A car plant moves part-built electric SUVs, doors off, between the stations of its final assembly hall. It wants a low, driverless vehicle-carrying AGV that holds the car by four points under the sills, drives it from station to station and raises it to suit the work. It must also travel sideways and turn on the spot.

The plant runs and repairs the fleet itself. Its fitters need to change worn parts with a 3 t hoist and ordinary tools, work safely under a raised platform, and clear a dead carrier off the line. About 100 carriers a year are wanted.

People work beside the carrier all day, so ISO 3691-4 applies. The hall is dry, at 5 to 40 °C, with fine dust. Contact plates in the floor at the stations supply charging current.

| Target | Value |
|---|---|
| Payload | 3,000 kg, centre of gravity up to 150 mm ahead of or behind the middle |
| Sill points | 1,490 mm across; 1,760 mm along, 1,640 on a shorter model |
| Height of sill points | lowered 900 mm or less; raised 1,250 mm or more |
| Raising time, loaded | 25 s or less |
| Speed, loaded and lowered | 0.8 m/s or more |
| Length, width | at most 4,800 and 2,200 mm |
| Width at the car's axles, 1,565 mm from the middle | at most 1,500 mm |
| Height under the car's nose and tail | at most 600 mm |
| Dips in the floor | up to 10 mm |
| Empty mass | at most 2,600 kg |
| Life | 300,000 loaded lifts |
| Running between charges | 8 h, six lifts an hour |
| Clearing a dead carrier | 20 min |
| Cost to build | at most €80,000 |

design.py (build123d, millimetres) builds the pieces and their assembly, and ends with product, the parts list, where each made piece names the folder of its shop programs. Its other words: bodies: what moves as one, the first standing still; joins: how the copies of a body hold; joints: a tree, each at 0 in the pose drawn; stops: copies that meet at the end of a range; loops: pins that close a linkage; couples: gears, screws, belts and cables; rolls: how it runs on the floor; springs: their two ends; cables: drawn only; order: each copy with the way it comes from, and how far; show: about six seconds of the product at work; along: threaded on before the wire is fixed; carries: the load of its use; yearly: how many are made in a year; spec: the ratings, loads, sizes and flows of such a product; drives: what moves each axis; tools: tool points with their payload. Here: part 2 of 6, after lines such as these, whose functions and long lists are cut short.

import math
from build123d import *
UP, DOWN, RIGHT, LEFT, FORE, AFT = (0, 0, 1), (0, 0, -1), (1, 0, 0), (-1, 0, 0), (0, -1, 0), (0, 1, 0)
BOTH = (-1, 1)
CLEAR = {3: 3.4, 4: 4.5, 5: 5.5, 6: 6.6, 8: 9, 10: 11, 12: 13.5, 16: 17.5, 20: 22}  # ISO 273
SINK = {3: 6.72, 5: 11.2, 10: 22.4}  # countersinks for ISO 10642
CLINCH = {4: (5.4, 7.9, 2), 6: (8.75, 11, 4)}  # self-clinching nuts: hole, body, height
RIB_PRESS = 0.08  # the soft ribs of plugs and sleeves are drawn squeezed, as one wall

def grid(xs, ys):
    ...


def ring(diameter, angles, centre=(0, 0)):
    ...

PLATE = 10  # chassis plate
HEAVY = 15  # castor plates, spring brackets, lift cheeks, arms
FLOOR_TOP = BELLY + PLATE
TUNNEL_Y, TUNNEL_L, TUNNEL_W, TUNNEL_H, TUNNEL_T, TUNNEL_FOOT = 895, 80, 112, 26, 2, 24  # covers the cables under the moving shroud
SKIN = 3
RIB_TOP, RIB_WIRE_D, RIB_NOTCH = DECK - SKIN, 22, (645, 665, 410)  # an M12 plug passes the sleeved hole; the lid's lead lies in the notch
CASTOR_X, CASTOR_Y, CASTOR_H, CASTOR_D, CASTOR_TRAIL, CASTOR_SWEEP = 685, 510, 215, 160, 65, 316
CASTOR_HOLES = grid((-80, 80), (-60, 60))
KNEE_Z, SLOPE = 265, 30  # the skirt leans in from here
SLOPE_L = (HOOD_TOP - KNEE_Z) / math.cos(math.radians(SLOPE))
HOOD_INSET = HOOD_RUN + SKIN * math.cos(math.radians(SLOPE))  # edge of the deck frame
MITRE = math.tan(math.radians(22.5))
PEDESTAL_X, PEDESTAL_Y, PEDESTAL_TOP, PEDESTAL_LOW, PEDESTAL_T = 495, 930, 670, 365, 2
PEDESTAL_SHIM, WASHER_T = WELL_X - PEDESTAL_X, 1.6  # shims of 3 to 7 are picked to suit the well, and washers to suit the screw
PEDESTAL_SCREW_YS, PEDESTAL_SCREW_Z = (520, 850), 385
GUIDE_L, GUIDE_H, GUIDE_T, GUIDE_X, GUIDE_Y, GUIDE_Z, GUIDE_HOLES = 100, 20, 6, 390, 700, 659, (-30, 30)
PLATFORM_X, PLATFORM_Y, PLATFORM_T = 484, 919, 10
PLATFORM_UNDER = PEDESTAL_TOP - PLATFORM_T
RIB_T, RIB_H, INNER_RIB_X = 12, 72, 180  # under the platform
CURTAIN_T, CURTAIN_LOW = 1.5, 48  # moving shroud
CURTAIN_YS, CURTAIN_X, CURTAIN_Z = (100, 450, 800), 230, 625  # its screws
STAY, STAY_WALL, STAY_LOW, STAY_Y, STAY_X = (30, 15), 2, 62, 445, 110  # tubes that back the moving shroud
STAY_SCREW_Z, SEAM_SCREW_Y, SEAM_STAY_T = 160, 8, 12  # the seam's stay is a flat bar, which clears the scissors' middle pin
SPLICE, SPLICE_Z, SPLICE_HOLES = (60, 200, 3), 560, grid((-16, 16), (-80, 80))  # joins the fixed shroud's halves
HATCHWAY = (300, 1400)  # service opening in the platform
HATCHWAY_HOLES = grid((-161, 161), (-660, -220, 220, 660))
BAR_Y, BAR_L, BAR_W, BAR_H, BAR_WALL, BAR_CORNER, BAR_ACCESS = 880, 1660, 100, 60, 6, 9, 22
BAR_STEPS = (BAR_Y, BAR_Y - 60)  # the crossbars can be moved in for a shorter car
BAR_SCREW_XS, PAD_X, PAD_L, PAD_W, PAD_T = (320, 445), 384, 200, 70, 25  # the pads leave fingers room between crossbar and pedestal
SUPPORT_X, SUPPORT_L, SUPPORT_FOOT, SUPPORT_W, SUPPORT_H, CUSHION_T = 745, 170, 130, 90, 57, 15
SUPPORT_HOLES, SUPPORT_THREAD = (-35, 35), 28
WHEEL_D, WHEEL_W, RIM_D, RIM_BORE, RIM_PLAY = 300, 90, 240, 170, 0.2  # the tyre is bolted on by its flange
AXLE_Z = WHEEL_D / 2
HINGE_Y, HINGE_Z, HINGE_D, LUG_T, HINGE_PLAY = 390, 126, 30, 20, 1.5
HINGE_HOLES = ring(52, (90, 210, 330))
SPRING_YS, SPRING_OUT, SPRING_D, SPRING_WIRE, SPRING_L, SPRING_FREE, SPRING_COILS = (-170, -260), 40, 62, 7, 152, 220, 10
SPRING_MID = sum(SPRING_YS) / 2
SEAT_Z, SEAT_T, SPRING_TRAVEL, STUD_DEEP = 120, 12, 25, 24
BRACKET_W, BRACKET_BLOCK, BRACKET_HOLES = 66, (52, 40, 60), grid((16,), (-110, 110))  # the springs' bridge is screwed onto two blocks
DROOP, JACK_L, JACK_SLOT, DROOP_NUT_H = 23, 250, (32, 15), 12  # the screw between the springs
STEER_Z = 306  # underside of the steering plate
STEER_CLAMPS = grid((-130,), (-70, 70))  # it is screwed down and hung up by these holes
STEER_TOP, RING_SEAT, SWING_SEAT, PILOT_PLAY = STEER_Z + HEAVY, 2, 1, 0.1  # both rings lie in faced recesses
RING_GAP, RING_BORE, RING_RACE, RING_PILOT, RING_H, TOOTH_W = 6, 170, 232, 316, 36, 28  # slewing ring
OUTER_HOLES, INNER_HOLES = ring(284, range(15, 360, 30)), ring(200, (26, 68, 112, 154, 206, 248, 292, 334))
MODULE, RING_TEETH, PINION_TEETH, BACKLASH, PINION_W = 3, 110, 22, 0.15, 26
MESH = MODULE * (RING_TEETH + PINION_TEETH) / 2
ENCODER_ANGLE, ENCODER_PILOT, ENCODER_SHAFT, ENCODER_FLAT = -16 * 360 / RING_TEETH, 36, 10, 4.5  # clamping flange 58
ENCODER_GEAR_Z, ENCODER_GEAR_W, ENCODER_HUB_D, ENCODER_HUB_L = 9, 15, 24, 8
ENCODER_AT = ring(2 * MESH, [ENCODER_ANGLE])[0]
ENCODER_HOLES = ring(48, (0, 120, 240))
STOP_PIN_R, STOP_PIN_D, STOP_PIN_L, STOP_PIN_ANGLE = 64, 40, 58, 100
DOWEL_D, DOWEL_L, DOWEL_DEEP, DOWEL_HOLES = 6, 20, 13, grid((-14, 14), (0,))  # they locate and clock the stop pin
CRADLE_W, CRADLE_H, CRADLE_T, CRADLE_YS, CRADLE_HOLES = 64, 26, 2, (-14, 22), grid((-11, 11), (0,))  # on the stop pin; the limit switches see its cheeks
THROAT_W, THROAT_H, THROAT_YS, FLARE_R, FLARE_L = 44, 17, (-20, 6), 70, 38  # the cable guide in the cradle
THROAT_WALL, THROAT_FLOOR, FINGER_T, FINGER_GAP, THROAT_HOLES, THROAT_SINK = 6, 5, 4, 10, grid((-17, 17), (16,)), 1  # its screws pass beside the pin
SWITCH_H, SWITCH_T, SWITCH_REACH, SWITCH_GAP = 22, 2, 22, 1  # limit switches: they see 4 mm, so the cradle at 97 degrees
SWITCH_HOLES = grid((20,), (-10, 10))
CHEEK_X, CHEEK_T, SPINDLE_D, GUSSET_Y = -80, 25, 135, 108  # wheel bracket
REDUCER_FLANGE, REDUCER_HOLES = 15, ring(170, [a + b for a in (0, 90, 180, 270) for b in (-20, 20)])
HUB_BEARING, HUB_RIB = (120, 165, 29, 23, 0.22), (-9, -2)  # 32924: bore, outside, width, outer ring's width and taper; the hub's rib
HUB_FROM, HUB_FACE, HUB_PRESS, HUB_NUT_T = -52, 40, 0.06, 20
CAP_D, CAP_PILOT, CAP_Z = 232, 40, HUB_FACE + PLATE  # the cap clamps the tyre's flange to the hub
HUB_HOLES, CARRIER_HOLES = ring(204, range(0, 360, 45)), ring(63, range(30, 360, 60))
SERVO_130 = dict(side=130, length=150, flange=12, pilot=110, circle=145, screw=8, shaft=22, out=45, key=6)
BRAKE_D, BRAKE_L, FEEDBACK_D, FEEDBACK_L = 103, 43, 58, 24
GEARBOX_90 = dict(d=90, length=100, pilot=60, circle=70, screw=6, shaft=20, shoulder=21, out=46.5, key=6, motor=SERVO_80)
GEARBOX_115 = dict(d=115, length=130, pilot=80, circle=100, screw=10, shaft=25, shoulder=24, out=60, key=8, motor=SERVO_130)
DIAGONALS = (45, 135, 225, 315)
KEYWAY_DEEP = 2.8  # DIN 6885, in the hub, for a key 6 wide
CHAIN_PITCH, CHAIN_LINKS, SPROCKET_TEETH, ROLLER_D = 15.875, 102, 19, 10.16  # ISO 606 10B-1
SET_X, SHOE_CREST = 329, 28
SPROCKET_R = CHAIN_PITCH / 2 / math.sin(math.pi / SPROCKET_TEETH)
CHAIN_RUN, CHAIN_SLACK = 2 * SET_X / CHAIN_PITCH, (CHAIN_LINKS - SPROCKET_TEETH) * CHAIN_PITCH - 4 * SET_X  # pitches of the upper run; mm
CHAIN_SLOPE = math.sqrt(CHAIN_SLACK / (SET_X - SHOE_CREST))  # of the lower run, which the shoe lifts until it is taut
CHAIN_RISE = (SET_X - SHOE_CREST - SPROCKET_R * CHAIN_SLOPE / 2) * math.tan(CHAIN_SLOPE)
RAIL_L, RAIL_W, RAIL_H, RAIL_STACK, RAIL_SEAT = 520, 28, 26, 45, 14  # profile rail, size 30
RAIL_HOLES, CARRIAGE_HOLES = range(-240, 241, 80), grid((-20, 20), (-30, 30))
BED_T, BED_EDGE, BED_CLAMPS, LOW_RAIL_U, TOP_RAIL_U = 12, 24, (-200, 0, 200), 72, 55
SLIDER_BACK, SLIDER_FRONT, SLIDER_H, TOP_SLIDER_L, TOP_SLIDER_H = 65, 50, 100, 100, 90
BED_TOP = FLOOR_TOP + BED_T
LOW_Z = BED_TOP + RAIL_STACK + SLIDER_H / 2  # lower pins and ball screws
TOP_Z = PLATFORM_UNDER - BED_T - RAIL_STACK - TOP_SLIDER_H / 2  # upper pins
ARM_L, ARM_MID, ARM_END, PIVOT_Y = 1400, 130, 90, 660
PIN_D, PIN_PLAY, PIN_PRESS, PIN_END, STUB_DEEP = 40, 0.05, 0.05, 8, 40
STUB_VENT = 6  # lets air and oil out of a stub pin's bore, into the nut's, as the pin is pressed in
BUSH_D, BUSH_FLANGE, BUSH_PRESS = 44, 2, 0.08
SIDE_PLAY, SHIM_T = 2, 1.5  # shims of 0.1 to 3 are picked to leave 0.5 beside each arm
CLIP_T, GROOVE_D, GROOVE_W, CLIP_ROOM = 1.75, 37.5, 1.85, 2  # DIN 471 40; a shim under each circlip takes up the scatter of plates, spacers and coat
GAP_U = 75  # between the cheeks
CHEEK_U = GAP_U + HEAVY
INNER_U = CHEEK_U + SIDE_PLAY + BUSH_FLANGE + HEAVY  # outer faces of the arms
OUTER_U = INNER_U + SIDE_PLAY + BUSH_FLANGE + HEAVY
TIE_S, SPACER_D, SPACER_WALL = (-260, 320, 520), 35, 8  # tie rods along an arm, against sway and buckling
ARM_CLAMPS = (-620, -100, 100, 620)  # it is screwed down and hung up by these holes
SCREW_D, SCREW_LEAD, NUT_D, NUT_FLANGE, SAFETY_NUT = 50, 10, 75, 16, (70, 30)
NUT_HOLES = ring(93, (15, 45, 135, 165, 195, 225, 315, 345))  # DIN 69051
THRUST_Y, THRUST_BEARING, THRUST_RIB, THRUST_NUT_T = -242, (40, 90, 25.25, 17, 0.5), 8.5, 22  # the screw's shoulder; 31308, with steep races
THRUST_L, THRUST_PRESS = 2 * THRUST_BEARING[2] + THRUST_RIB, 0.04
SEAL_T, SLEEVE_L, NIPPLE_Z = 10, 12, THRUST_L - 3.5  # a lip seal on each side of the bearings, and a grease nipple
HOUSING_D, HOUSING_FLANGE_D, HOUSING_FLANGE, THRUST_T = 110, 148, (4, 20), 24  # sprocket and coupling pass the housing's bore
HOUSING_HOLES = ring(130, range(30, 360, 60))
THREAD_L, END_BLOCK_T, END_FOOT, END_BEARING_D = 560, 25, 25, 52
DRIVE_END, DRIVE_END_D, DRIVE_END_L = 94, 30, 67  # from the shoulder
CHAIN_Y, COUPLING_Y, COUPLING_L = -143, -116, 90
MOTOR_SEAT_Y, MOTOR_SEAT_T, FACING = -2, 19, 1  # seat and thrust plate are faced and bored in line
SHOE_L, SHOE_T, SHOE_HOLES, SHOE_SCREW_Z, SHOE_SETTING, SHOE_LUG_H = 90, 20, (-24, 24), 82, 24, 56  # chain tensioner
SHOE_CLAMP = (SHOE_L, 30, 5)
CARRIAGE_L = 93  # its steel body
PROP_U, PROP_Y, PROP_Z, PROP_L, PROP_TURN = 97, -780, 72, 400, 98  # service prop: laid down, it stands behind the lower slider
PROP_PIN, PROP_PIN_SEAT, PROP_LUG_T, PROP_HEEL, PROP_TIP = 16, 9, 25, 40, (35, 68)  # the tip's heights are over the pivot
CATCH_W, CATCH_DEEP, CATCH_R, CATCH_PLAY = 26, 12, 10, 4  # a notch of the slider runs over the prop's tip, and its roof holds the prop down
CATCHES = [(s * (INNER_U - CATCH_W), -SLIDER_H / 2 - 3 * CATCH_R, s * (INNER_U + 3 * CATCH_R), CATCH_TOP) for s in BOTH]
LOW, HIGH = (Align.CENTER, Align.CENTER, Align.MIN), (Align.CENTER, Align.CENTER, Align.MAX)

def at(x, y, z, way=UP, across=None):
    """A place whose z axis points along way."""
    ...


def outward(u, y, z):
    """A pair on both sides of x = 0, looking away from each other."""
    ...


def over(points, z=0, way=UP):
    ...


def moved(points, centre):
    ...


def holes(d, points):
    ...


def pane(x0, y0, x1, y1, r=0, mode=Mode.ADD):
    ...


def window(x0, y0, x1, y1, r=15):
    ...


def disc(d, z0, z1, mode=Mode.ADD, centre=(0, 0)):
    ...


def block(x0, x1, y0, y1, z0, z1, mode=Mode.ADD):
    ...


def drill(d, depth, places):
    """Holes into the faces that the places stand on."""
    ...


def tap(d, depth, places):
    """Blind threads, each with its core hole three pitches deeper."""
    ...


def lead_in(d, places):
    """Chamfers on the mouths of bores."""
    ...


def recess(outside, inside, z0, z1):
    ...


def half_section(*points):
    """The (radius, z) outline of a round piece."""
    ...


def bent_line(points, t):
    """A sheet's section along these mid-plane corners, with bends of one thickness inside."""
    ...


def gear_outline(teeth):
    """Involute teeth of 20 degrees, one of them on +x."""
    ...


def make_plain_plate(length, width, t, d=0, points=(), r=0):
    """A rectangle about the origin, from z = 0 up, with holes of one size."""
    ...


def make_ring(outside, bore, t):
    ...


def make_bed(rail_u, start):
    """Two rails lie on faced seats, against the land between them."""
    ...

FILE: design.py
def make_spring_bracket():
    with BuildPart() as bracket:
        with BuildSketch():
            RectangleRounded(BRACKET_W, 2 * BRACKET_HOLES[1][1] + BRACKET_BLOCK[1], 8)
            holes(CLEAR[12], [(0, y - SPRING_MID) for y in SPRING_YS] + BRACKET_HOLES)
            SlotOverall(*JACK_SLOT, rotation=90, mode=Mode.SUBTRACT)
        extrude(amount=HEAVY)
    return bracket.part


def make_droop_screw():
    """Stops the droop. Turned in, it draws the springs together for fitting, and lifts the wheel off the floor for towing."""
    with BuildPart() as screw:
        with BuildSketch():
            RegularPolygon(9, 6, major_radius=False)
        extrude(amount=7.5)
        revolve(half_section((0, -JACK_L), (5, -JACK_L), (6, 1 - JACK_L), (6, 0), (0, 0)), Axis.Z)
    return screw.part


def make_droop_nut():
    """Locked under the screw's head; its flange meets the bracket."""
    with BuildPart() as nut:
        with BuildSketch():
            RegularPolygon(9, 6, major_radius=False)
        extrude(amount=DROOP_NUT_H)
        disc(26, 0, 2)
        disc(12, 0, DROOP_NUT_H, Mode.SUBTRACT)
    return nut.part


def make_hinge_pin():
    r, tip = (HINGE_D - PIN_PLAY) / 2, -PLATE - HINGE_PLAY - BUSH_FLANGE - LUG_T - 3
    with BuildPart() as pin:
        revolve(half_section((0, tip), (r - 1, tip), (r, tip + 1), (r, 0), (35, 0), (35, 9), (34, 10), (0, 10)), Axis.Z)
        drill(CLEAR[8], 10, [at(x, y, 10) for x, y in HINGE_HOLES])
    return pin.part


def make_spring_guide():
    """Hangs from the bracket. Its shoulder stops the bump; its stem enters the seat before the spring is pressed."""
    shoulder, tip = SPRING_TRAVEL - SPRING_L, -SPRING_FREE - 5
    with BuildPart() as guide:
        revolve(half_section((0, tip), (7, tip), (10, tip + 3), (10, shoulder), (20, shoulder), (21, shoulder + 1), (21, -1), (20, 0), (0, 0)), Axis.Z)
        tap(12, STUD_DEEP, [at(0, 0, 0)])
    return guide.part


def make_suspension_spring():
    return make_ring(SPRING_D, SPRING_D - 2 * SPRING_WIRE, SPRING_L)


def make_bush(bore, length, flange):
    with BuildPart() as bush:
        disc(flange, 0, BUSH_FLANGE)
        disc(bore + 4 + BUSH_PRESS, 0, length)
        chamfer(bush.edges().sort_by(Axis.Z)[-1], 0.5)
        disc(bore, 0, length, Mode.SUBTRACT)
    return bush.part


# ---------------------------------------------------------------- steering and traction
def make_steering_plate():
    with BuildPart() as plate:
        with BuildSketch() as outline:
            ex, ey = ENCODER_AT
            Polygon((-150, -125), (20, -125), (ex - 24, ey - 36), (ex + 36, ey - 36), (MESH + 50, -45), (MESH + 50, 50), (70, 125), (-150, 125))
            fillet(outline.vertices(), 20)
            for s in BOTH:  # the cables rise beside the tyre
                window(s * 46, -24, s * 82, 24, 8)
            holes(CLEAR[10], INNER_HOLES)
            holes(GEARBOX_90["pilot"], [(MESH, 0)])
            holes(CLEAR[6], ring(GEARBOX_90["circle"], DIAGONALS, (MESH, 0)))
            holes(ENCODER_PILOT, [ENCODER_AT])
            holes(CLEAR[4], moved(ENCODER_HOLES, ENCODER_AT))
            holes(CLEAR[12], [(0, STOP_PIN_R)])
            holes(DOWEL_D, moved(DOWEL_HOLES, (0, STOP_PIN_R)))
            holes(CLEAR[8], STEER_CLAMPS)
        extrude(amount=HEAVY)
        recess(RING_RACE + PILOT_PLAY, RING_BORE - 1, HEAVY - RING_SEAT, HEAVY)
    return plate.part


def make_wheel_cheek():
    top = STEER_Z - AXLE_Z
    with BuildPart() as cheek:
        with BuildSketch():
            with BuildLine():
                Polyline((-104, 0), (-118, 70), (-118, top), (-36, top), (-36, 108), (36, 108), (36, top), (118, top), (118, 70), (104, 0))  # notched for the cables
                ThreePointArc((104, 0), (0, -104), (-104, 0))
            make_face()
            holes(SPINDLE_D, [(0, 0)])
            holes(8, REDUCER_HOLES)
        extrude(amount=CHEEK_T)
    return cheek.part


def make_gusset():
    with BuildPart() as gusset:
        with BuildSketch(Plane.XZ):
            Polygon((-12, 0), (-62, 0), (-62, -10), (-10, -100), (0, -100), (0, -12))
        extrude(amount=PLATE / 2, both=True)
    return gusset.part


def make_slewing_outer():
    with BuildPart() as outer:
        extrude(gear_outline(RING_TEETH), TOOTH_W, dir=UP)
        disc(RING_PILOT, TOOTH_W, RING_H)
        disc(RING_RACE + 0.1, 0, 40, Mode.SUBTRACT)
        disc(RING_RACE + 12.1, 11.95, 24.05, Mode.SUBTRACT)  # raceway
        drill(10, 25, [at(x, y, RING_H) for x, y in OUTER_HOLES])
    return outer.part


def make_slewing_inner():
    with BuildPart() as inner:
        disc(RING_RACE, 0, RING_H)
        disc(RING_RACE + 12, RING_GAP + 12, RING_GAP + 24)  # the row of balls
        disc(RING_BORE, 0, 40, Mode.SUBTRACT)
        drill(10, 25, [at(x, y, 0, DOWN) for x, y in INNER_HOLES])
    return inner.part


def make_pinion():
    shaft, key = GEARBOX_90["shaft"], GEARBOX_90["key"]
    with BuildPart() as pinion:
        extrude(gear_outline(PINION_TEETH), PINION_W, dir=UP)
        disc(shaft, 0, PINION_W, Mode.SUBTRACT)
        block(0, shaft / 2 + KEYWAY_DEEP, -key / 2, key / 2, 0, PINION_W, Mode.SUBTRACT)  # DIN 6885
    return pinion.part


def make_encoder_gear():
    with BuildPart() as gear:
        extrude(gear_outline(PINION_TEETH), ENCODER_GEAR_W, dir=UP)
        disc(ENCODER_HUB_D, -ENCODER_HUB_L, 0)
        disc(ENCODER_SHAFT, -ENCODER_HUB_L, ENCODER_GEAR_W, Mode.SUBTRACT)
        drill(4, ENCODER_HUB_D / 2, [at(ENCODER_HUB_D / 2, 0, -ENCODER_HUB_L / 2, RIGHT)])
    return gear.part


def make_encoder_body():
    with BuildPart() as body:
        disc(58, -50, 0)
        disc(ENCODER_PILOT, 0, 10)
        with Locations(at(0, -26, -36, FORE)):
            Cylinder(6, 16, align=LOW)
        disc(10.06, -20, 10, Mode.SUBTRACT)
        disc(30.1, -26.05, -19.95, Mode.SUBTRACT)
        drill(4, 9, [at(x, y, 0) for x, y in ENCODER_HOLES])
    return body.part


def make_encoder_shaft():
    with BuildPart() as shaft:
        disc(ENCODER_SHAFT, -20, 30)
        disc(30, -26, -20)
        block(ENCODER_FLAT, 10, -5, 5, 12, 30, Mode.SUBTRACT)
    return shaft.part


def make_stop_pin():
    r = STOP_PIN_D / 2
    with BuildPart() as pin:
        revolve(half_section((0, 0), (r - 0.5, 0), (r, 0.5), (r, STOP_PIN_L - 1), (r - 1, STOP_PIN_L), (0, STOP_PIN_L)), Axis.Z)
        tap(12, STUD_DEEP, [at(0, 0, 0, DOWN)])
        drill(DOWEL_D, DOWEL_DEEP, over(DOWEL_HOLES, 0, DOWN))
        with Locations(*over(DOWEL_HOLES, DOWEL_DEEP)):  # the drill's point
            Cone(DOWEL_D / 2, 0, 0.3 * DOWEL_D, align=LOW, mode=Mode.SUBTRACT)
        tap(5, 10, over(CRADLE_HOLES, STOP_PIN_L))
    return pin.part


def make_dowel():
    with BuildPart() as dowel:
        disc(DOWEL_D, 0, DOWEL_L)
        chamfer(dowel.edges().filter_by(GeomType.CIRCLE), 0.5)
    return dowel.part


def make_guide_cradle():
    t, x = CRADLE_T, (CRADLE_W - CRADLE_T) / 2
    with BuildPart() as cradle:
        with BuildSketch(Plane.XZ.offset(-CRADLE_YS[1])):
            bent_line([(-x, CRADLE_H), (-x, t / 2), (x, t / 2), (x, CRADLE_H)], t)
        extrude(amount=CRADLE_YS[1] - CRADLE_YS[0])
        drill(CLEAR[5], t, over(CRADLE_HOLES, t))
        drill(3, t, over(THROAT_HOLES, t))
    return cradle.part


def make_cable_guide():
    """The cables touch only this plastic. Its cheeks flare toward the loop; the leads are laid in one by one between its two fingers."""
    (back, neck), x, top = THROAT_YS, THROAT_W / 2, THROAT_FLOOR + THROAT_H + FINGER_T
    mouth, front, wall = x + FLARE_R - math.sqrt(FLARE_R ** 2 - FLARE_L ** 2), neck + FLARE_L, x + THROAT_WALL
    with BuildPart() as guide:
        with BuildSketch(Plane.YZ):  # half of the floor, rounded at both ends
            with Locations(((back + front) / 2, THROAT_FLOOR / 2)):
                SlotOverall(front - back - 4, THROAT_FLOOR)
        extrude(amount=mouth + THROAT_WALL)
        with BuildSketch():
            Polygon((0, back), (x + 3, back), (x + 3, neck), (x + 4, CRADLE_YS[1]), (mouth + 4, front), (0, front))
        extrude(amount=THROAT_FLOOR, mode=Mode.INTERSECT)
        with BuildSketch() as cheek:
            with BuildLine():
                Polyline((x, neck), (x, back), (wall, back), (wall, CRADLE_YS[1]), (mouth + 9, front), (mouth, front))
                RadiusArc((x, neck), (mouth, front), FLARE_R)
            make_face()
            fillet([v for v in cheek.vertices() if min(abs(v.Y - back), abs(v.Y - front)) < 0.1], 2.5)
        extrude(amount=top)
        with BuildSketch(Plane.YZ.offset(FINGER_GAP / 2)):
            with Locations((back + 9, top - FINGER_T / 2 - 0.5)):
                SlotOverall(10, FINGER_T)
        extrude(amount=x + 1 - FINGER_GAP / 2)
        mirror(about=Plane.YZ)
        drill(11, THROAT_FLOOR, over(CRADLE_HOLES, THROAT_FLOOR))  # the heads of the cradle's screws lie under the floor's face
        drill(SINK[3], THROAT_SINK, over(THROAT_HOLES, THROAT_FLOOR))
        with Locations(*over(THROAT_HOLES, THROAT_FLOOR - THROAT_SINK)):
            CounterSinkHole(CLEAR[3] / 2, SINK[3] / 2, THROAT_FLOOR, counter_sink_angle=90)
    return guide.part


def make_switch_bracket():
    t = SWITCH_T
    with BuildPart() as bracket:
        with BuildSketch(Plane.XZ):
            bent_line([(t / 2, SWITCH_H + 11), (t / 2, t / 2), (28, t / 2)], t)
        extrude(amount=19, both=True)
        with BuildSketch():  # slots set the switching point
            with Locations(*SWITCH_HOLES):
                SlotCenterToCenter(6, CLEAR[4], rotation=90)
        extrude(amount=t, mode=Mode.SUBTRACT)
        drill(12.5, t, [at(0, 0, SWITCH_H, LEFT)])
    return bracket.part


def make_limit_switch():
    """M12 inductive switch with its front nut; it looks along +z."""
    with BuildPart() as switch:
        disc(12, -22, SWITCH_REACH)
        disc(8, -30, -22)
        with BuildSketch():
            RegularPolygon(8.5, 6, major_radius=False)
        extrude(amount=4)
    return switch.part


def make_servo_stator(m):
    """The flange's face lies on z = 0, the body below, the plugs on +y."""
    half, notch = m["side"] / 2, 0.22 * m["side"]
    with BuildPart() as stator:
        with BuildSketch():
            RectangleRounded(m["side"], m["side"], 0.08 * m["side"])
            holes(CLEAR[m["screw"]], ring(m["circle"], DIAGONALS))
        extrude(amount=-m["flange"])
        with BuildSketch(Plane.XY.offset(-m["flange"])):
            Rectangle(m["side"], m["side"])
            with GridLocations(m["side"], m["side"], 2, 2):
                RectangleRounded(2 * notch, 2 * notch, 5, mode=Mode.SUBTRACT)
        extrude(amount=m["flange"] - m["length"])
        disc(m["pilot"], 0, 3)
        block(-18, 18, half, half + 18, -0.8 * m["length"], -0.8 * m["length"] + 36)
        disc(m["shaft"] + 3.06, -m["length"], 3, Mode.SUBTRACT)
        disc(0.55 * m["side"] + 1, 25 - m["length"] - 0.05, -24.95, Mode.SUBTRACT)
    return stator.part


def make_servo_rotor(m, tail):
    with BuildPart() as rotor:
        disc(m["shaft"] + 3, -m["length"] + 0.5, 3)
        disc(0.55 * m["side"], 25 - m["length"], -25)
        disc(m["shaft"], 3, m["out"])
        disc(14, -m["length"] - tail, -m["length"] + 0.5)
        block(0, m["shaft"] / 2 + 2.5, -m["key"] / 2, m["key"] / 2, 10, m["out"] - 3)
    return rotor.part


def make_servo_brake():
    with BuildPart() as brake:
        disc(BRAKE_D, -BRAKE_L, 0)
        chamfer(brake.edges().sort_by(Axis.Z)[0], 2)
        disc(82, -9.2, 0, Mode.SUBTRACT)
        disc(26, -BRAKE_L, 0, Mode.SUBTRACT)
    return brake.part


def make_brake_disc():
    with BuildPart() as lining:
        disc(80, -9.1, -0.1)
        disc(24, -20, -0.1)
        disc(14, -20, 0, Mode.SUBTRACT)
    return lining.part


def make_servo_encoder():
    with BuildPart() as cap:
        disc(FEEDBACK_D, -FEEDBACK_L, 0)
        chamfer(cap.edges().sort_by(Axis.Z)[0], 2)
        disc(15, -16, 0, Mode.SUBTRACT)
    return cap.part


def make_gearbox_case(g):
    """The output face lies on z = 0, the motor's face on z = -length."""
    m, back = g["motor"], -g["length"]
    with BuildPart() as case:
        disc(g["d"], back, 0)
        with BuildSketch(Plane.XY.offset(back)):
            RectangleRounded(max(m["side"], g["d"]), max(m["side"], g["d"]), 8)
        extrude(amount=24)
        disc(g["pilot"], 0, 3)
        disc(m["pilot"], back, back + 4, Mode.SUBTRACT)
        disc(m["shaft"] + 14.06, back, back + m["out"] + 6, Mode.SUBTRACT)
        disc(m["shaft"] + 22.1, back + 19.95, back + 28.05, Mode.SUBTRACT)
        disc(0.8 * g["d"] + 0.5, back + m["out"] + 6, -21.95, Mode.SUBTRACT)
        disc(g["shaft"] + 10.06, -22, 3, Mode.SUBTRACT)
        drill(g["screw"], 18, [at(x, y, 0) for x, y in ring(g["circle"], DIAGONALS)])
        drill(m["screw"], 16, [at(x, y, back, DOWN) for x, y in ring(m["circle"], DIAGONALS)])
    return case.part


def make_sun_shaft(m, length):
    """Input hub and sun of a planetary stage; the motor's face lies on z = 0."""
    with BuildPart() as sun:
        disc(m["shaft"] + 14, 5, m["out"] + 5)
        disc(m["shaft"] + 22, 20, 28)  # its bearing
        disc(14, m["out"] + 5, length)
        disc(m["shaft"], 5, m["out"], Mode.SUBTRACT)
        block(0, m["shaft"] / 2 + KEYWAY_DEEP, -m["key"] / 2, m["key"] / 2, 5, m["out"], Mode.SUBTRACT)
    return sun.part


def planet_stage(d, z0, z1):
    """A carrier's disc under z1 with three planets that reach down to z0."""
    disc(d, z1 - 6, z1)
    for centre in ring(d / 2 + 7.5, (90, 210, 330)):
        disc(d / 2 - 8, z0, z1 - 6, centre=centre)


def make_gearbox_output(g, tapped=0):
    with BuildPart() as output:
        planet_stage(0.8 * g["d"], g["motor"]["out"] + 6.05 - g["length"], -22)
        disc(g["shaft"] + 10, -22, g["shoulder"])
        disc(g["shaft"], g["shoulder"], g["out"])
        block(0, g["shaft"] / 2 + 2.5, -g["key"] / 2, g["key"] / 2, g["shoulder"] + 2, g["out"] - 2)
        if tapped:
            drill(tapped, 18, [at(0, 0, g["out"])])
    return output.part


def make_reducer_case():
    """Ring gear and wheel spindle in one; z runs along the axle from the wheel's middle."""
    m, back, bore, width = SERVO_130, CHEEK_X - REDUCER_FLANGE, HUB_BEARING[0], HUB_BEARING[2]
    with BuildPart() as case:
        disc(190, back, CHEEK_X)
        disc(SPINDLE_D, CHEEK_X, HUB_RIB[0] - width)
        disc(bore, HUB_RIB[0] - width, CAP_Z - 3)
        disc(m["pilot"], back, back + 4, Mode.SUBTRACT)
        disc(m["shaft"] + 14.06, back, back + m["out"] + 6, Mode.SUBTRACT)
        disc(m["shaft"] + 22.1, back + 19.95, back + 28.05, Mode.SUBTRACT)
        disc(102.5, back + m["out"] + 6, 28.05, Mode.SUBTRACT)
        disc(90.06, 28, CAP_Z, Mode.SUBTRACT)
        drill(CLEAR[8], REDUCER_FLANGE, [at(x, y, CHEEK_X) for x, y in REDUCER_HOLES])
        drill(m["screw"], REDUCER_FLANGE, [at(x, y, back, DOWN) for x, y in ring(m["circle"], DIAGONALS)])
    return case.part


def make_reducer_carrier():
    with BuildPart() as carrier:
        planet_stage(102, CHEEK_X - REDUCER_FLANGE + SERVO_130["out"] + 6.05, -10)
        planet_stage(102, -10, 28)
        disc(15, -17, -10, Mode.SUBTRACT)
        disc(90, 28, CAP_Z)
        disc(CAP_PILOT, CAP_Z, CAP_Z + 5)
        drill(10, 18, [at(x, y, CAP_Z) for x, y in CARRIER_HOLES])
    return carrier.part


def make_taper_cup(bearing):
    """Its back lies on z = 0."""
    bore, outside, width, cup, taper = bearing
    race = outside / 2 - 2 - taper * cup
    with BuildPart() as outer:
        revolve(half_section((race, 0), (outside / 2 - 1, 0), (outside / 2, 1), (outside / 2, cup), (race + taper * cup, cup)), Axis.Z)
    return outer.part


def make_taper_cone(bearing):
    """Inner ring and rollers; its back lies on z = width."""
    bore, outside, width, cup, taper = bearing
    race, rib = outside / 2 - 2 - taper * cup - 0.03, bore / 2 + 0.2 * (outside - bore)
    with BuildPart() as inner:
        revolve(half_section((bore / 2, 2), (race + 2 * taper, 2), (race + taper * cup, cup), (rib, cup + 2), (rib, width), (bore / 2 + 1, width), (bore / 2, width - 1)), Axis.Z)
    return inner.part


def make_lock_nut(thread, outside, t):
    with BuildPart() as nut:
        disc(outside, 0, t)
        with PolarLocations(outside / 2, 4):
            Box(6, 0.08 * outside + 2, t, align=LOW, mode=Mode.SUBTRACT)
        disc(thread, 0, t, Mode.SUBTRACT)
    return nut.part


def make_ball_bearing_ring(outside, bore):
    """One ring of a 6205."""
    return make_ring(outside, bore, 15)


def make_lip_seal(shaft, outside, t):
    """Its back lies on z = 0."""
    r0, r1 = shaft / 2 - 0.3, outside / 2  # the lip presses on the shaft
    with BuildPart() as seal:
        revolve(half_section((r0 + 2, 0), (r1, 0), (r1, t), (r1 - 2, t), (r1 - 2, 2), (r0 + 4, 2), (r0 + 3, t - 2), (r0, t - 2), (r0, t - 4)), Axis.Z)
    return seal.part


def make_wheel_hub():
    seat, rim, face = (HUB_BEARING[1] - HUB_PRESS) / 2, (RIM_D - RIM_PLAY) / 2, HUB_FACE
    with BuildPart() as hub:
        revolve(half_section((seat + 1, HUB_FROM), (rim, HUB_FROM), (rim, face - 1), (rim - 1, face), (seat + 1, face), (seat, face - 1),
                             (seat, HUB_RIB[1]), (seat - 6, HUB_RIB[1]), (seat - 6, HUB_RIB[0]), (seat, HUB_RIB[0]), (seat, HUB_FROM + 1)), Axis.Z)
        tap(10, 20, [at(x, y, face) for x, y in HUB_HOLES])
    return hub.part


def make_tyre():
    with BuildPart() as tyre:
        Cylinder(WHEEL_D / 2, WHEEL_W)
        fillet(tyre.edges().filter_by(GeomType.CIRCLE), 8)
        disc(RIM_D + 12, HUB_FACE, CAP_Z)
        disc(RIM_D, -WHEEL_W / 2, HUB_FACE, Mode.SUBTRACT)
        disc(RIM_BORE, HUB_FACE, CAP_Z, Mode.SUBTRACT)
        lead_in(RIM_D, [at(0, 0, -WHEEL_W / 2, DOWN)])
        drill(CLEAR[10], PLATE, [at(x, y, CAP_Z) for x, y in HUB_HOLES])
    return tyre.part


def make_drive_cap():
    with BuildPart() as cap:
        with BuildSketch():
            Circle(CAP_D / 2)
            holes(CAP_PILOT, [(0, 0)])
            holes(CLEAR[10], HUB_HOLES + CARRIER_HOLES)
        extrude(amount=PLATE)
    return cap.part


def make_castor_top():
    with BuildPart() as top:
        with BuildSketch():
            RectangleRounded(200, 160, 15)
            holes(CLEAR[12], CASTOR_HOLES)
        extrude(amount=-10)
        disc(40, -30, -10)
        disc(70, -36, -30)  # king pin
    return top.part


def make_castor_fork():
    axle = CASTOR_D / 2 - CASTOR_H
    with BuildPart() as fork:
        disc(120, -30, -10.05)
        block(-64, 64, -55, 62, -44, -29)
        for s in BOTH:
            with BuildSketch(Plane.YZ.offset(s * 60)):
                Polygon((-55, -44), (CASTOR_TRAIL - 20, axle - 18), (CASTOR_TRAIL + 22, axle - 18), (62, -44))
            extrude(amount=4, both=True)
        with Locations(at(0, CASTOR_TRAIL, axle, RIGHT)):
            Cylinder(12.5, 134)
        disc(40.06, -30, -10, Mode.SUBTRACT)
        disc(70.5, -36.05, -29.95, Mode.SUBTRACT)
    return fork.part


def make_castor_wheels():
    r = CASTOR_D / 2
    side = [(12.53, 55.9), (24, 55.9), (24, 48), (r - 18, 48), (r - 18, 53), (r - 3, 53), (r, 50), (r, 6), (r - 3, 3), (24, 3)]
    with BuildPart() as wheels:
        revolve(half_section(*side, *[(x, -z) for x, z in reversed(side)]), Axis.Z)
    return wheels.part


# ---------------------------------------------------------------- lift
def make_scissor_arm():
    half, end, mid = ARM_L / 2, ARM_END / 2, ARM_MID / 2
    with BuildPart() as arm:
        with BuildSketch():
            with BuildLine():
                Polyline((-half, end), (-100, mid), (100, mid), (half, end))
                ThreePointArc((half, end), (half + end, 0), (half, -end))
                Polyline((half, -end), (100, -mid), (-100, -mid), (-half, -end))
                ThreePointArc((-half, -end), (-half - end, 0), (-half, end))
            make_face()
            holes(BUSH_D, grid((-half, 0, half), (0,)))
            holes(CLEAR[16], grid(TIE_S, (0,)))
            holes(CLEAR[10], grid(ARM_CLAMPS, (0,)))
        extrude(amount=HEAVY / 2, both=True)
        lead_in(BUSH_D, over(grid((-half, 0, half), (0,)), HEAVY / 2))
    return arm.part


def pin_end(face):
    """From the circlip's groove to the chamfered tip."""
    r, z = (PIN_D - PIN_PLAY) / 2, face + CLIP_ROOM
    return [(r, z), (GROOVE_D / 2, z), (GROOVE_D / 2, z + GROOVE_W), (r, z + GROOVE_W), (r, face + PIN_END), (r - 1, face + PIN_END + 1), (0, face + PIN_END + 1)]


def make_through_pin(face):
    with BuildPart() as pin:
        revolve(half_section(*pin_end(face), *[(r, -z) for r, z in reversed(pin_end(face))]), Axis.Z)
    return pin.part


def make_short_pin():
    return make_through_pin(INNER_U)


def make_long_pin():
    return make_through_pin(OUTER_U)


def make_stub_pin():
    r = (PIN_D + PIN_PRESS) / 2
    with BuildPart() as pin:
        revolve(half_section((0, -STUB_DEEP), (r - 1, -STUB_DEEP), (r, 2 - STUB_DEEP), (r, -1), ((PIN_D - PIN_PLAY) / 2, -0.5), *pin_end(OUTER_U - INNER_U)), Axis.Z)
    return pin.part


def make_shim():
    return make_ring(50, PIN_D + 0.1, SHIM_T)


def make_circlip():
    with BuildPart() as clip:
        with BuildSketch():
            with Locations((0, 1)):
                Circle(23.5)
            pane(-8, -25, 8, -17, 2)
            Circle(GROOVE_D / 2, mode=Mode.SUBTRACT)
            pane(-2.8, -26, 2.8, 0, mode=Mode.SUBTRACT)
        extrude(amount=CLIP_T)
    return clip.part


def make_spacer(length):
    return make_ring(SPACER_D, SPACER_D - 2 * SPACER_WALL, length)


def make_inner_spacer():
    return make_spacer(2 * (INNER_U - HEAVY))


def make_outer_spacer():
    return make_spacer(2 * (OUTER_U - HEAVY))


def make_inner_tie_tube():
    return make_spacer(2 * (SET_X - INNER_U))


def make_outer_tie_tube():
    return make_spacer(2 * (SET_X - OUTER_U))

def make_lower_slider():
    with BuildPart() as slider:
        block(-INNER_U, INNER_U, -SLIDER_BACK, SLIDER_FRONT, -SLIDER_H / 2, SLIDER_H / 2)
        drill(NUT_D, SLIDER_BACK + SLIDER_FRONT, [at(0, -SLIDER_BACK, 0, FORE)])
        lead_in(NUT_D, [at(0, -SLIDER_BACK, 0, FORE)])
        tap(10, 18, [at(x, -SLIDER_BACK, z, FORE) for x, z in NUT_HOLES])
        drill(PIN_D, STUB_DEEP, outward(INNER_U, 0, 0))
        drill(STUB_VENT, INNER_U, outward(INNER_U, 0, 0))
        lead_in(PIN_D, outward(INNER_U, 0, 0))
        drill(CLEAR[8], SLIDER_H, [at(s * LOW_RAIL_U + x, y, SLIDER_H / 2) for s in BOTH for x, y in CARRIAGE_HOLES])
        with BuildSketch(Plane.XZ.offset(SLIDER_BACK)):  # a notch at each end, so that one shape serves both sets
            for catch in CATCHES:
                pane(*catch, CATCH_R)
        extrude(amount=-CATCH_DEEP, mode=Mode.SUBTRACT)
    return slider.part


def make_upper_slider():
    with BuildPart() as slider:
        Box(2 * CHEEK_U, TOP_SLIDER_L, TOP_SLIDER_H)
        drill(PIN_D, 2 * CHEEK_U, [at(CHEEK_U, 0, 0, RIGHT)])
        lead_in(PIN_D, outward(CHEEK_U, 0, 0))
        drill(CLEAR[8], TOP_SLIDER_H, [at(s * TOP_RAIL_U + x, y, TOP_SLIDER_H / 2) for s in BOTH for x, y in CARRIAGE_HOLES])
    return slider.part


def rail_outline(play):
    w, waist, h = RAIL_W / 2 + play, 10.25 + play, RAIL_H + play
    side = [(w, -play), (w, 8), (waist, 12), (waist, 16), (w, 20), (w, h)]
    Polygon(*side, *[(-x, z) for x, z in reversed(side)])


def make_rail():
    with BuildPart() as rail:
        with BuildSketch(Plane.XZ):
            rail_outline(0)
        extrude(amount=RAIL_L / 2, both=True)
        drill(CLEAR[8], RAIL_H, [at(0, y, RAIL_H) for y in RAIL_HOLES])
        drill(14, RAIL_H - RAIL_SEAT, [at(0, y, RAIL_H) for y in RAIL_HOLES])
    return rail.part


def make_carriage():
    with BuildPart() as carriage:
        block(-30, 30, -CARRIAGE_L / 2, CARRIAGE_L / 2, 6, RAIL_STACK)
        block(-29, 29, -60, 60, 6, RAIL_STACK - 2)  # end caps
        with BuildSketch(Plane.XZ):
            rail_outline(0.04)
        extrude(amount=61, both=True, mode=Mode.SUBTRACT)
        drill(8, 12, [at(x, y, RAIL_STACK) for x, y in CARRIAGE_HOLES])
    return carriage.part


def make_ball_screw():
    """The shoulder lies on z = 0, the drive end toward +z. The thread stops short of the shoulder, where the seal runs."""
    with BuildPart() as screw:
        disc(SCREW_D, -THREAD_L, 0)
        disc(31, -THREAD_L - 3, -THREAD_L)
        disc(25.01, -THREAD_L - 22, -THREAD_L - 3)  # k5
        disc(THRUST_BEARING[0], 0, DRIVE_END)
        disc(DRIVE_END_D, DRIVE_END, DRIVE_END + DRIVE_END_L)
        chamfer(screw.edges().filter_by(GeomType.CIRCLE).sort_by(Axis.Z)[-1], 1)
        with BuildSketch(Plane.YZ.offset(DRIVE_END_D / 2 - 4)):
            with Locations((0, DRIVE_END + DRIVE_END_L / 2)):
                SlotOverall(63, 8, rotation=90)
        extrude(amount=5, mode=Mode.SUBTRACT)
    return screw.part


def make_ball_nut():
    with BuildPart() as nut:
        with BuildSketch():
            Circle(55)
            Rectangle(110, 85, mode=Mode.INTERSECT)
            holes(CLEAR[10], NUT_HOLES)
        extrude(amount=-NUT_FLANGE)
        disc(NUT_D, 0, 97)
        disc(SCREW_D + 0.4, -NUT_FLANGE, 97, Mode.SUBTRACT)
    return nut.part


def make_key():
    with BuildPart() as key:
        with BuildSketch(Plane.YZ.offset(DRIVE_END_D / 2 - 4)):
            SlotOverall(63, 8, rotation=90)
        extrude(amount=7)
    return key.part


NIPPLE = at(0, (PIN_PLAY - HOUSING_D) / 2, NIPPLE_Z, FORE)


def make_thrust_housing():
    """z runs from the screw's shoulder; the nose is the slider's upper stop."""
    seat, body, rim = (THRUST_BEARING[1] - THRUST_PRESS) / 2, (HOUSING_D - PIN_PLAY) / 2, HOUSING_FLANGE_D / 2
    nose, tail, rib, (front, back) = -SLEEVE_L, THRUST_L + SLEEVE_L, (THRUST_BEARING[2], THRUST_L - THRUST_BEARING[2]), HOUSING_FLANGE
    with BuildPart() as housing:
        revolve(half_section((seat + 1, nose), (body - 1, nose), (body, nose + 1), (body, front), (rim - 1, front), (rim, front + 1), (rim, back), (body, back), (body, tail - 1), (body - 1, tail),
                             (seat + 1, tail), (seat, tail - 1), (seat, rib[1]), (seat - 6, rib[1]), (seat - 6, rib[0]), (seat, rib[0]), (seat, nose + 1)), Axis.Z)
        drill(CLEAR[10], back - front, over(HOUSING_HOLES, back))
        drill(6, body - seat + 1, [NIPPLE])
    return housing.part


def make_grease_nipple():
    with BuildPart() as nipple:
        with BuildSketch():
            RegularPolygon(3.5, 6, major_radius=False)
        extrude(amount=3)
        revolve(half_section((0, -5.5), (3, -5.5), (3, 3), (2.2, 6), (3.25, 8), (2.2, 10.5), (0, 10.5)), Axis.Z)
    return nipple.part


def make_service_prop():
    """Laid down, with its pivot on the origin: it stands on its foot, and the slider's notch locks its tip. Stowed, it leans past centre on its heel."""
    floor, heel = FLOOR_TOP - PROP_Z, Vector(-PROP_HEEL, FLOOR_TOP - PROP_Z).rotate(Axis.Z, -PROP_TURN)
    with BuildPart() as prop:
        with BuildSketch():
            with BuildLine():
                Polyline((0, -20), (PROP_L - 90, 22), (PROP_L - 70, floor), (PROP_L - 50, floor), (PROP_L - 35, PROP_TIP[0]), (PROP_L, PROP_TIP[0]),
                         (PROP_L, PROP_TIP[1] - 2), (PROP_L - 2, PROP_TIP[1]), (PROP_L - 35, PROP_TIP[1]), (10, 22), (heel.X, heel.Y), (-20, 0))
                RadiusArc((-20, 0), (0, -20), -20)
            make_face()
            holes(PROP_PIN + 0.5, [(0, 0)])
        extrude(amount=HEAVY / 2, both=True)
    return prop.part


def make_prop_screw():
    """ISO 7379; the shoulder ends on z = 0."""
    shoulder = PROP_PIN_SEAT + PROP_PIN
    with BuildPart() as screw:
        disc(12, -18, 0)
        disc(PROP_PIN - 0.03, 0, shoulder)
        disc(24, shoulder, shoulder + 11)
        with BuildSketch(Plane.XY.offset(shoulder + 11)):
            RegularPolygon(4, 6, major_radius=False)
        extrude(amount=-6, mode=Mode.SUBTRACT)
    return screw.part


def make_end_block():
    # It straddles the bed's land. The shims that level it with the thrust housing are not drawn
    foot, toe, heel = BED_TOP - LOW_Z, LOW_RAIL_U + 14, LOW_RAIL_U - RAIL_W / 2 + 1
    with BuildPart() as stand:
        with BuildSketch():
            with BuildLine():
                Polyline((-42, 0), (-42, foot + END_FOOT), (-toe, foot + END_FOOT), (-toe, foot), (toe, foot), (toe, foot + END_FOOT), (42, foot + END_FOOT), (42, 0))
                ThreePointArc((42, 0), (0, 42), (-42, 0))
            make_face()
            window(-heel, foot, heel, foot + 5, 0)
            holes(END_BEARING_D, [(0, 0)])  # bearing 6205
        extrude(amount=END_BLOCK_T)
        lead_in(END_BEARING_D, [at(0, 0, 0, DOWN)])
        drill(CLEAR[10], END_FOOT, [at(s * LOW_RAIL_U, foot + END_FOOT, END_BLOCK_T / 2, AFT) for s in BOTH])
    return stand.part


def make_motor_seat():
    """The gearbox lies on z = 0."""
    with BuildPart() as seat:
        with BuildSketch():
            pane(-GAP_U, FLOOR_TOP - LOW_Z, GAP_U, GAP_U)
            holes(GEARBOX_115["pilot"], [(0, 0)])
            holes(CLEAR[10], ring(GEARBOX_115["circle"], DIAGONALS))
        extrude(amount=MOTOR_SEAT_T)
        lead_in(GEARBOX_115["pilot"], [at(0, 0, 0, DOWN)])
    return seat.part


def make_coupling():
    with BuildPart() as coupling:
        disc(65, 0, COUPLING_L)
        disc(67, 35, 55, Mode.SUBTRACT)
        disc(62, 35, 55)  # spider
        for d, z0, z1 in ((DRIVE_END_D, 0, 36), (GEARBOX_115["shaft"], 53, COUPLING_L)):
            disc(d, z0, z1, Mode.SUBTRACT)
            block(0, d / 2 + 3.3, -4, 4, z0, z1, Mode.SUBTRACT)
        drill(6, 15, [at(32.5, 0, 15, RIGHT)])
    return coupling.part


def make_sprocket():
    """A tooth gap points along +x, as the keyway does."""
    with BuildPart() as sprocket:
        with BuildSketch():
            Circle(SPROCKET_R + 3.5)
            with PolarLocations(SPROCKET_R, SPROCKET_TEETH):
                Circle(0.51 * ROLLER_D, mode=Mode.SUBTRACT)
                Polygon((-2, -4.6), (5, -7.6), (5, 7.6), (-2, 4.6), mode=Mode.SUBTRACT)
        extrude(amount=4.55, both=True)
        disc(62, 4.55, 25.45)
        disc(DRIVE_END_D, -5, 26, Mode.SUBTRACT)
        block(0, DRIVE_END_D / 2 + 3.3, -4, 4, -5, 26, Mode.SUBTRACT)
        drill(6, 14, [at(31, 0, 17.5, RIGHT)])
    return sprocket.part


def chain_pins():
    """Roller centres, clockwise from the top of the sprocket at -x."""
    wrap, tooth, foot = SPROCKET_TEETH * (math.pi + CHAIN_SLOPE) / math.tau, 360 / SPROCKET_TEETH, SET_X - SPROCKET_R * math.sin(CHAIN_SLOPE)
    pins = []
    for k in range(CHAIN_LINKS):
        if k < CHAIN_RUN:
            pins += [(k * CHAIN_PITCH - SET_X, SPROCKET_R)]
        elif k < CHAIN_RUN + wrap:
            pins += ring(2 * SPROCKET_R, [90 - (k - CHAIN_RUN) * tooth], (SET_X, 0))
        elif k < CHAIN_LINKS - wrap:
            x = foot * (1 - 2 * (k - CHAIN_RUN - wrap) / (CHAIN_LINKS - CHAIN_RUN - 2 * wrap))
            pins += [(x, CHAIN_RISE - SPROCKET_R - max(0, abs(x) - SHOE_CREST) * math.tan(CHAIN_SLOPE))]
        else:
            pins += ring(2 * SPROCKET_R, [90 + (CHAIN_LINKS - k) * tooth], (-SET_X, 0))
    return pins


def chain_line(r, z):
    """The loop that passes both sprockets at this radius."""
    half = [(0, r), (SET_X, r), (SET_X + r, 0), (SET_X - r * math.sin(CHAIN_SLOPE), -r * math.cos(CHAIN_SLOPE)), (SHOE_CREST, CHAIN_RISE - r), (0, CHAIN_RISE - r)]
    sides = [[Vector(s * x, y, z) for x, y in half] for s in BOTH]
    return Wire([edge for p in sides for edge in (Edge.make_line(*p[:2]), Edge.make_three_point_arc(*p[1:4]), Edge.make_line(*p[3:5]), Edge.make_line(*p[4:]))])


def make_chain():
    with BuildPart() as chain:
        for z in (-8.3, 4.85):  # link plates
            extrude(Face(chain_line(SPROCKET_R + 7, z), [chain_line(SPROCKET_R - 7, z)]), 3.45, dir=UP)
        with Locations(*chain_pins()):
            Cylinder(ROLLER_D / 2, 19.6)
    return chain.part


def make_chain_shoe():
    """Its origin lies between its screws; slots set the chain's tension."""
    top, half = LOW_Z - SPROCKET_R - 7 + CHAIN_RISE - SHOE_SCREW_Z, SHOE_L / 2
    with BuildPart() as shoe:
        with BuildSketch():
            Polygon((-half, -26), (half, -26), (half, top - 8), (SHOE_CREST, top), (-SHOE_CREST, top), (-half, top - 8))
            with Locations(*grid(SHOE_HOLES, (0,))):
                SlotCenterToCenter(SHOE_SETTING, 15, rotation=90, mode=Mode.SUBTRACT)
        extrude(amount=SHOE_T / 2, both=True)
    return shoe.part


def make_shoe_clamp():
    return make_plain_plate(*SHOE_CLAMP, CLEAR[10], grid(SHOE_HOLES, (0,)), 4)


# ---------------------------------------------------------------- platform and pedestal
def make_platform_plate():
    with BuildPart() as plate:
        with BuildSketch():
            RectangleRounded(2 * PLATFORM_X, 2 * PLATFORM_Y, 4)
            RectangleRounded(*HATCHWAY, 30, mode=Mode.SUBTRACT)
            holes(10, [(s * x, t * y) for s, t in grid(BOTH, BOTH) for x, y in grid(BAR_SCREW_XS, BAR_STEPS)])
            holes(5, HATCHWAY_HOLES)
        extrude(amount=PLATFORM_T)
    return plate.part


def make_outer_rib():
    return make_plain_plate(2 * (PLATFORM_Y - RIB_T), RIB_H, RIB_T, 6, [(s * y, CURTAIN_Z - PLATFORM_UNDER + RIB_H / 2) for s in BOTH for y in CURTAIN_YS])


def make_inner_rib():
    return make_plain_plate(2 * (PLATFORM_Y - RIB_T), RIB_H, RIB_T)


def make_end_rib():
    return make_plain_plate(2 * (PLATFORM_X - RIB_T / 2), RIB_H, RIB_T, 6, [(s * CURTAIN_X, CURTAIN_Z - PLATFORM_UNDER + RIB_H / 2) for s in BOTH])


def make_upper_bed():
    return make_bed(TOP_RAIL_U, -RAIL_L / 2 - 5)


def make_platform_lug():
    top = PLATFORM_UNDER - TOP_Z
    with BuildPart() as lug:
        with BuildSketch(Plane.YZ):
            with BuildLine():
                Polyline((-45, 0), (-85, top), (85, top), (45, 0))
                ThreePointArc((45, 0), (0, -45), (-45, 0))
            make_face()
            holes(PIN_D, [(0, 0)])
        extrude(amount=HEAVY / 2, both=True)
        lead_in(PIN_D, outward(HEAVY / 2, 0, 0))
    return lug.part


def make_shroud_stay():
    """Its outer face lies on y = 0."""
    with BuildPart() as stay:
        with BuildSketch(Plane.XY.offset(STAY_LOW)):
            with Locations((0, STAY[1] / 2)):
                RectangleRounded(*STAY, 1.5 * STAY_WALL)
                RectangleRounded(*[side - 2 * STAY_WALL for side in STAY], STAY_WALL / 2, mode=Mode.SUBTRACT)
        extrude(amount=PLATFORM_UNDER - RIB_H - STAY_LOW)
        drill(4, STAY_WALL, [at(0, 0, STAY_SCREW_Z, FORE)])
    return stay.part


def make_seam_stay():
    with BuildPart() as stay:
        block(-STAY[0] / 2, STAY[0] / 2, 0, SEAM_STAY_T, STAY_LOW, PLATFORM_UNDER - RIB_H)
        drill(4, SEAM_STAY_T, [at(s * SEAM_SCREW_Y, 0, STAY_SCREW_Z, FORE) for s in BOTH])
    return stay.part


def make_platform_lid():
    return make_plain_plate(HATCHWAY[0] + 44, HATCHWAY[1] + 44, 2, CLEAR[5], HATCHWAY_HOLES, 10)


def make_bar_pad():
    return make_plain_plate(PAD_L, PAD_W, PAD_T, CLEAR[10], [(x - PAD_X, 0) for x in BAR_SCREW_XS], 4)


def make_crossbar():
    with BuildPart() as bar:
        with BuildSketch(Plane.YZ):
            with Locations((0, BAR_H / 2)):
                RectangleRounded(BAR_W, BAR_H, BAR_CORNER)
                RectangleRounded(BAR_W - 2 * BAR_WALL, BAR_H - 2 * BAR_WALL, BAR_CORNER - BAR_WALL, mode=Mode.SUBTRACT)
        extrude(amount=BAR_L / 2, both=True)
        drill(BAR_ACCESS, BAR_WALL, [at(s * x, 0, BAR_H) for s in BOTH for x in BAR_SCREW_XS])  # the screws pass to the lower wall
        drill(CLEAR[10], BAR_WALL, [at(s * x, 0, 0, DOWN) for s in BOTH for x in BAR_SCREW_XS])
        drill(CLEAR[10], BAR_WALL, [at(s * SUPPORT_X + x, 0, BAR_H) for s in BOTH for x in SUPPORT_HOLES])
        drill(BAR_ACCESS, BAR_WALL, [at(s * SUPPORT_X + x, 0, 0, DOWN) for s in BOTH for x in SUPPORT_HOLES])
    return bar.part


def make_bar_plug():
    with BuildPart() as plug:
        with BuildSketch():
            RectangleRounded(BAR_W, BAR_H, BAR_CORNER)
        extrude(amount=5)
        with BuildSketch():
            RectangleRounded(BAR_W - 2 * BAR_WALL + RIB_PRESS, BAR_H - 2 * BAR_WALL + RIB_PRESS, BAR_CORNER - BAR_WALL)
            Rectangle(BAR_W - 18, BAR_H - 18, mode=Mode.SUBTRACT)
        extrude(amount=-20)
    return plug.part


def make_car_support():
    with BuildPart() as support:
        with BuildSketch(Plane.XZ):
            Polygon((-SUPPORT_FOOT / 2, 0), (SUPPORT_FOOT / 2, 0), (SUPPORT_L / 2, SUPPORT_H - 17), (SUPPORT_L / 2, SUPPORT_H), (-SUPPORT_L / 2, SUPPORT_H), (-SUPPORT_L / 2, SUPPORT_H - 17))
        extrude(amount=SUPPORT_W / 2, both=True)
        tap(10, SUPPORT_THREAD, [at(x, 0, 0, DOWN) for x in SUPPORT_HOLES])
    return support.part


def make_cushion():
    return make_plain_plate(SUPPORT_L, SUPPORT_W, CUSHION_T, r=8)


def make_moving_shroud():
    x, y = PLATFORM_X + CURTAIN_T / 2, PLATFORM_Y + CURTAIN_T / 2
    with BuildPart() as shroud:
        with BuildSketch(Plane.XY.offset(CURTAIN_LOW)):
            bent_line([(-x, -0.5), (-x, -y), (x, -y), (x, -0.5)], CURTAIN_T)
        extrude(amount=PEDESTAL_TOP - CURTAIN_LOW)
        block(-65, 65, -y - 2, -y + 2, CURTAIN_LOW, FLOOR_TOP + TUNNEL_H + 6, Mode.SUBTRACT)  # cable tunnel
        drill(CLEAR[6], CURTAIN_T, CURTAIN_SCREWS)
        drill(CLEAR[4], CURTAIN_T, STAY_SCREWS)
    return shroud.part


def make_fixed_shroud():
    x, y = PEDESTAL_X - PEDESTAL_T / 2, PEDESTAL_Y - PEDESTAL_T / 2
    with BuildPart() as shroud:
        with BuildSketch(Plane.XY.offset(PEDESTAL_LOW)):
            bent_line([(-x, -0.5), (-x, -y), (x, -y), (x, -0.5)], PEDESTAL_T)
        extrude(amount=PEDESTAL_TOP - PEDESTAL_LOW)
        drill(CLINCH[6][0], PEDESTAL_T, PEDESTAL_SCREWS)
        drill(CLEAR[4], PEDESTAL_T, SPLICE_SCREWS)
        drill(CLEAR[3], PEDESTAL_T, [guide * Pos(x, 0, 0) for guide in GUIDES for x in GUIDE_HOLES])
    return shroud.part


def make_shroud_shim():
    """It drops over its screw, which lies on the origin."""
    with BuildPart() as shim:
        with BuildSketch():
            pane(-15, -14, 15, RIB_TOP - 2 - PEDESTAL_SCREW_Z, 3)
            with Locations((0, -10)):
                SlotCenterToCenter(20, CLEAR[6], rotation=90, mode=Mode.SUBTRACT)
        extrude(amount=PEDESTAL_SHIM)
    return shim.part


def make_shroud_guide():
    return make_plain_plate(GUIDE_L, GUIDE_H, GUIDE_T, 3, grid(GUIDE_HOLES, (0,)), 3)


def make_shroud_splice():
    return make_plain_plate(*SPLICE, 4, SPLICE_HOLES, 4)


CURTAIN_SCREWS = [at(s * (PLATFORM_X + CURTAIN_T), -y, CURTAIN_Z, (s, 0, 0)) for s in BOTH for y in CURTAIN_YS] + [at(s * CURTAIN_X, -PLATFORM_Y - CURTAIN_T, CURTAIN_Z, FORE) for s in BOTH]
STAY_SCREWS = [at(s * (PLATFORM_X + CURTAIN_T), -y, STAY_SCREW_Z, (s, 0, 0)) for s in BOTH for y in (SEAM_SCREW_Y, STAY_Y)] + [at(s * STAY_X, -PLATFORM_Y - CURTAIN_T, STAY_SCREW_Z, FORE) for s in BOTH]
SPLICE_SCREWS = [at(s * PEDESTAL_X, y, SPLICE_Z + z, (s, 0, 0)) for s in BOTH for y, z in SPLICE_HOLES if y < 0]
PEDESTAL_SCREWS = [at(s * PEDESTAL_X, -y, PEDESTAL_SCREW_Z, (s, 0, 0), (0, s, 0)) for s in BOTH for y in PEDESTAL_SCREW_YS]
GUIDES = [at(s * PEDESTAL_X, -GUIDE_Y, GUIDE_Z, (s, 0, 0)) for s in BOTH] + [at(s * GUIDE_X, -PEDESTAL_Y, GUIDE_Z, FORE) for s in BOTH]


# ---------------------------------------------------------------- hoods: a panel's skirt lies on y = 0 and faces -y
ON_SLOPE = Plane((0, 0, KNEE_Z), x_dir=RIGHT, z_dir=(0, -math.cos(math.radians(SLOPE)), math.sin(math.radians(SLOPE))))
BEND_S = 2 * SKIN * math.tan(math.radians(SLOPE / 2))  # where the bend ends on the slope
MITRE_LOW = (SKIN * math.cos(math.radians(SLOPE)) + BEND_S * math.sin(math.radians(SLOPE))) * MITRE
MITRE_TOP = HOOD_INSET * MITRE


def slope(x, s, out=0):
    return Location(ON_SLOPE) * Pos(x, s, out)


def make_hood_blank(x0, x1, low, mitres):
    """Skirt and slope from x0 to x1; mitres: the ends (-1, 1) that meet a neighbour."""
    top = slope(0, SLOPE_L, -SKIN / 2).position
    knee = KNEE_Z - SKIN / 2 * math.tan(math.radians(SLOPE / 2))
    ends = {-1: x0 + MITRE_LOW * (-1 in mitres), 1: x1 - MITRE_LOW * (1 in mitres)}
    with BuildPart() as panel:
        with BuildSketch(Plane.YZ.offset(ends[-1])):
            bent_line([(SKIN / 2, low), (SKIN / 2, knee), (top.Y, top.Z)], SKIN)
        extrude(amount=ends[1] - ends[-1])
        with BuildSketch(ON_SLOPE):
            for s in mitres:
                Polygon((ends[s], BEND_S), (ends[s], SLOPE_L), (ends[s] - s * (MITRE_TOP - MITRE_LOW), SLOPE_L))
        extrude(amount=-SKIN, mode=Mode.SUBTRACT)
    return panel.part
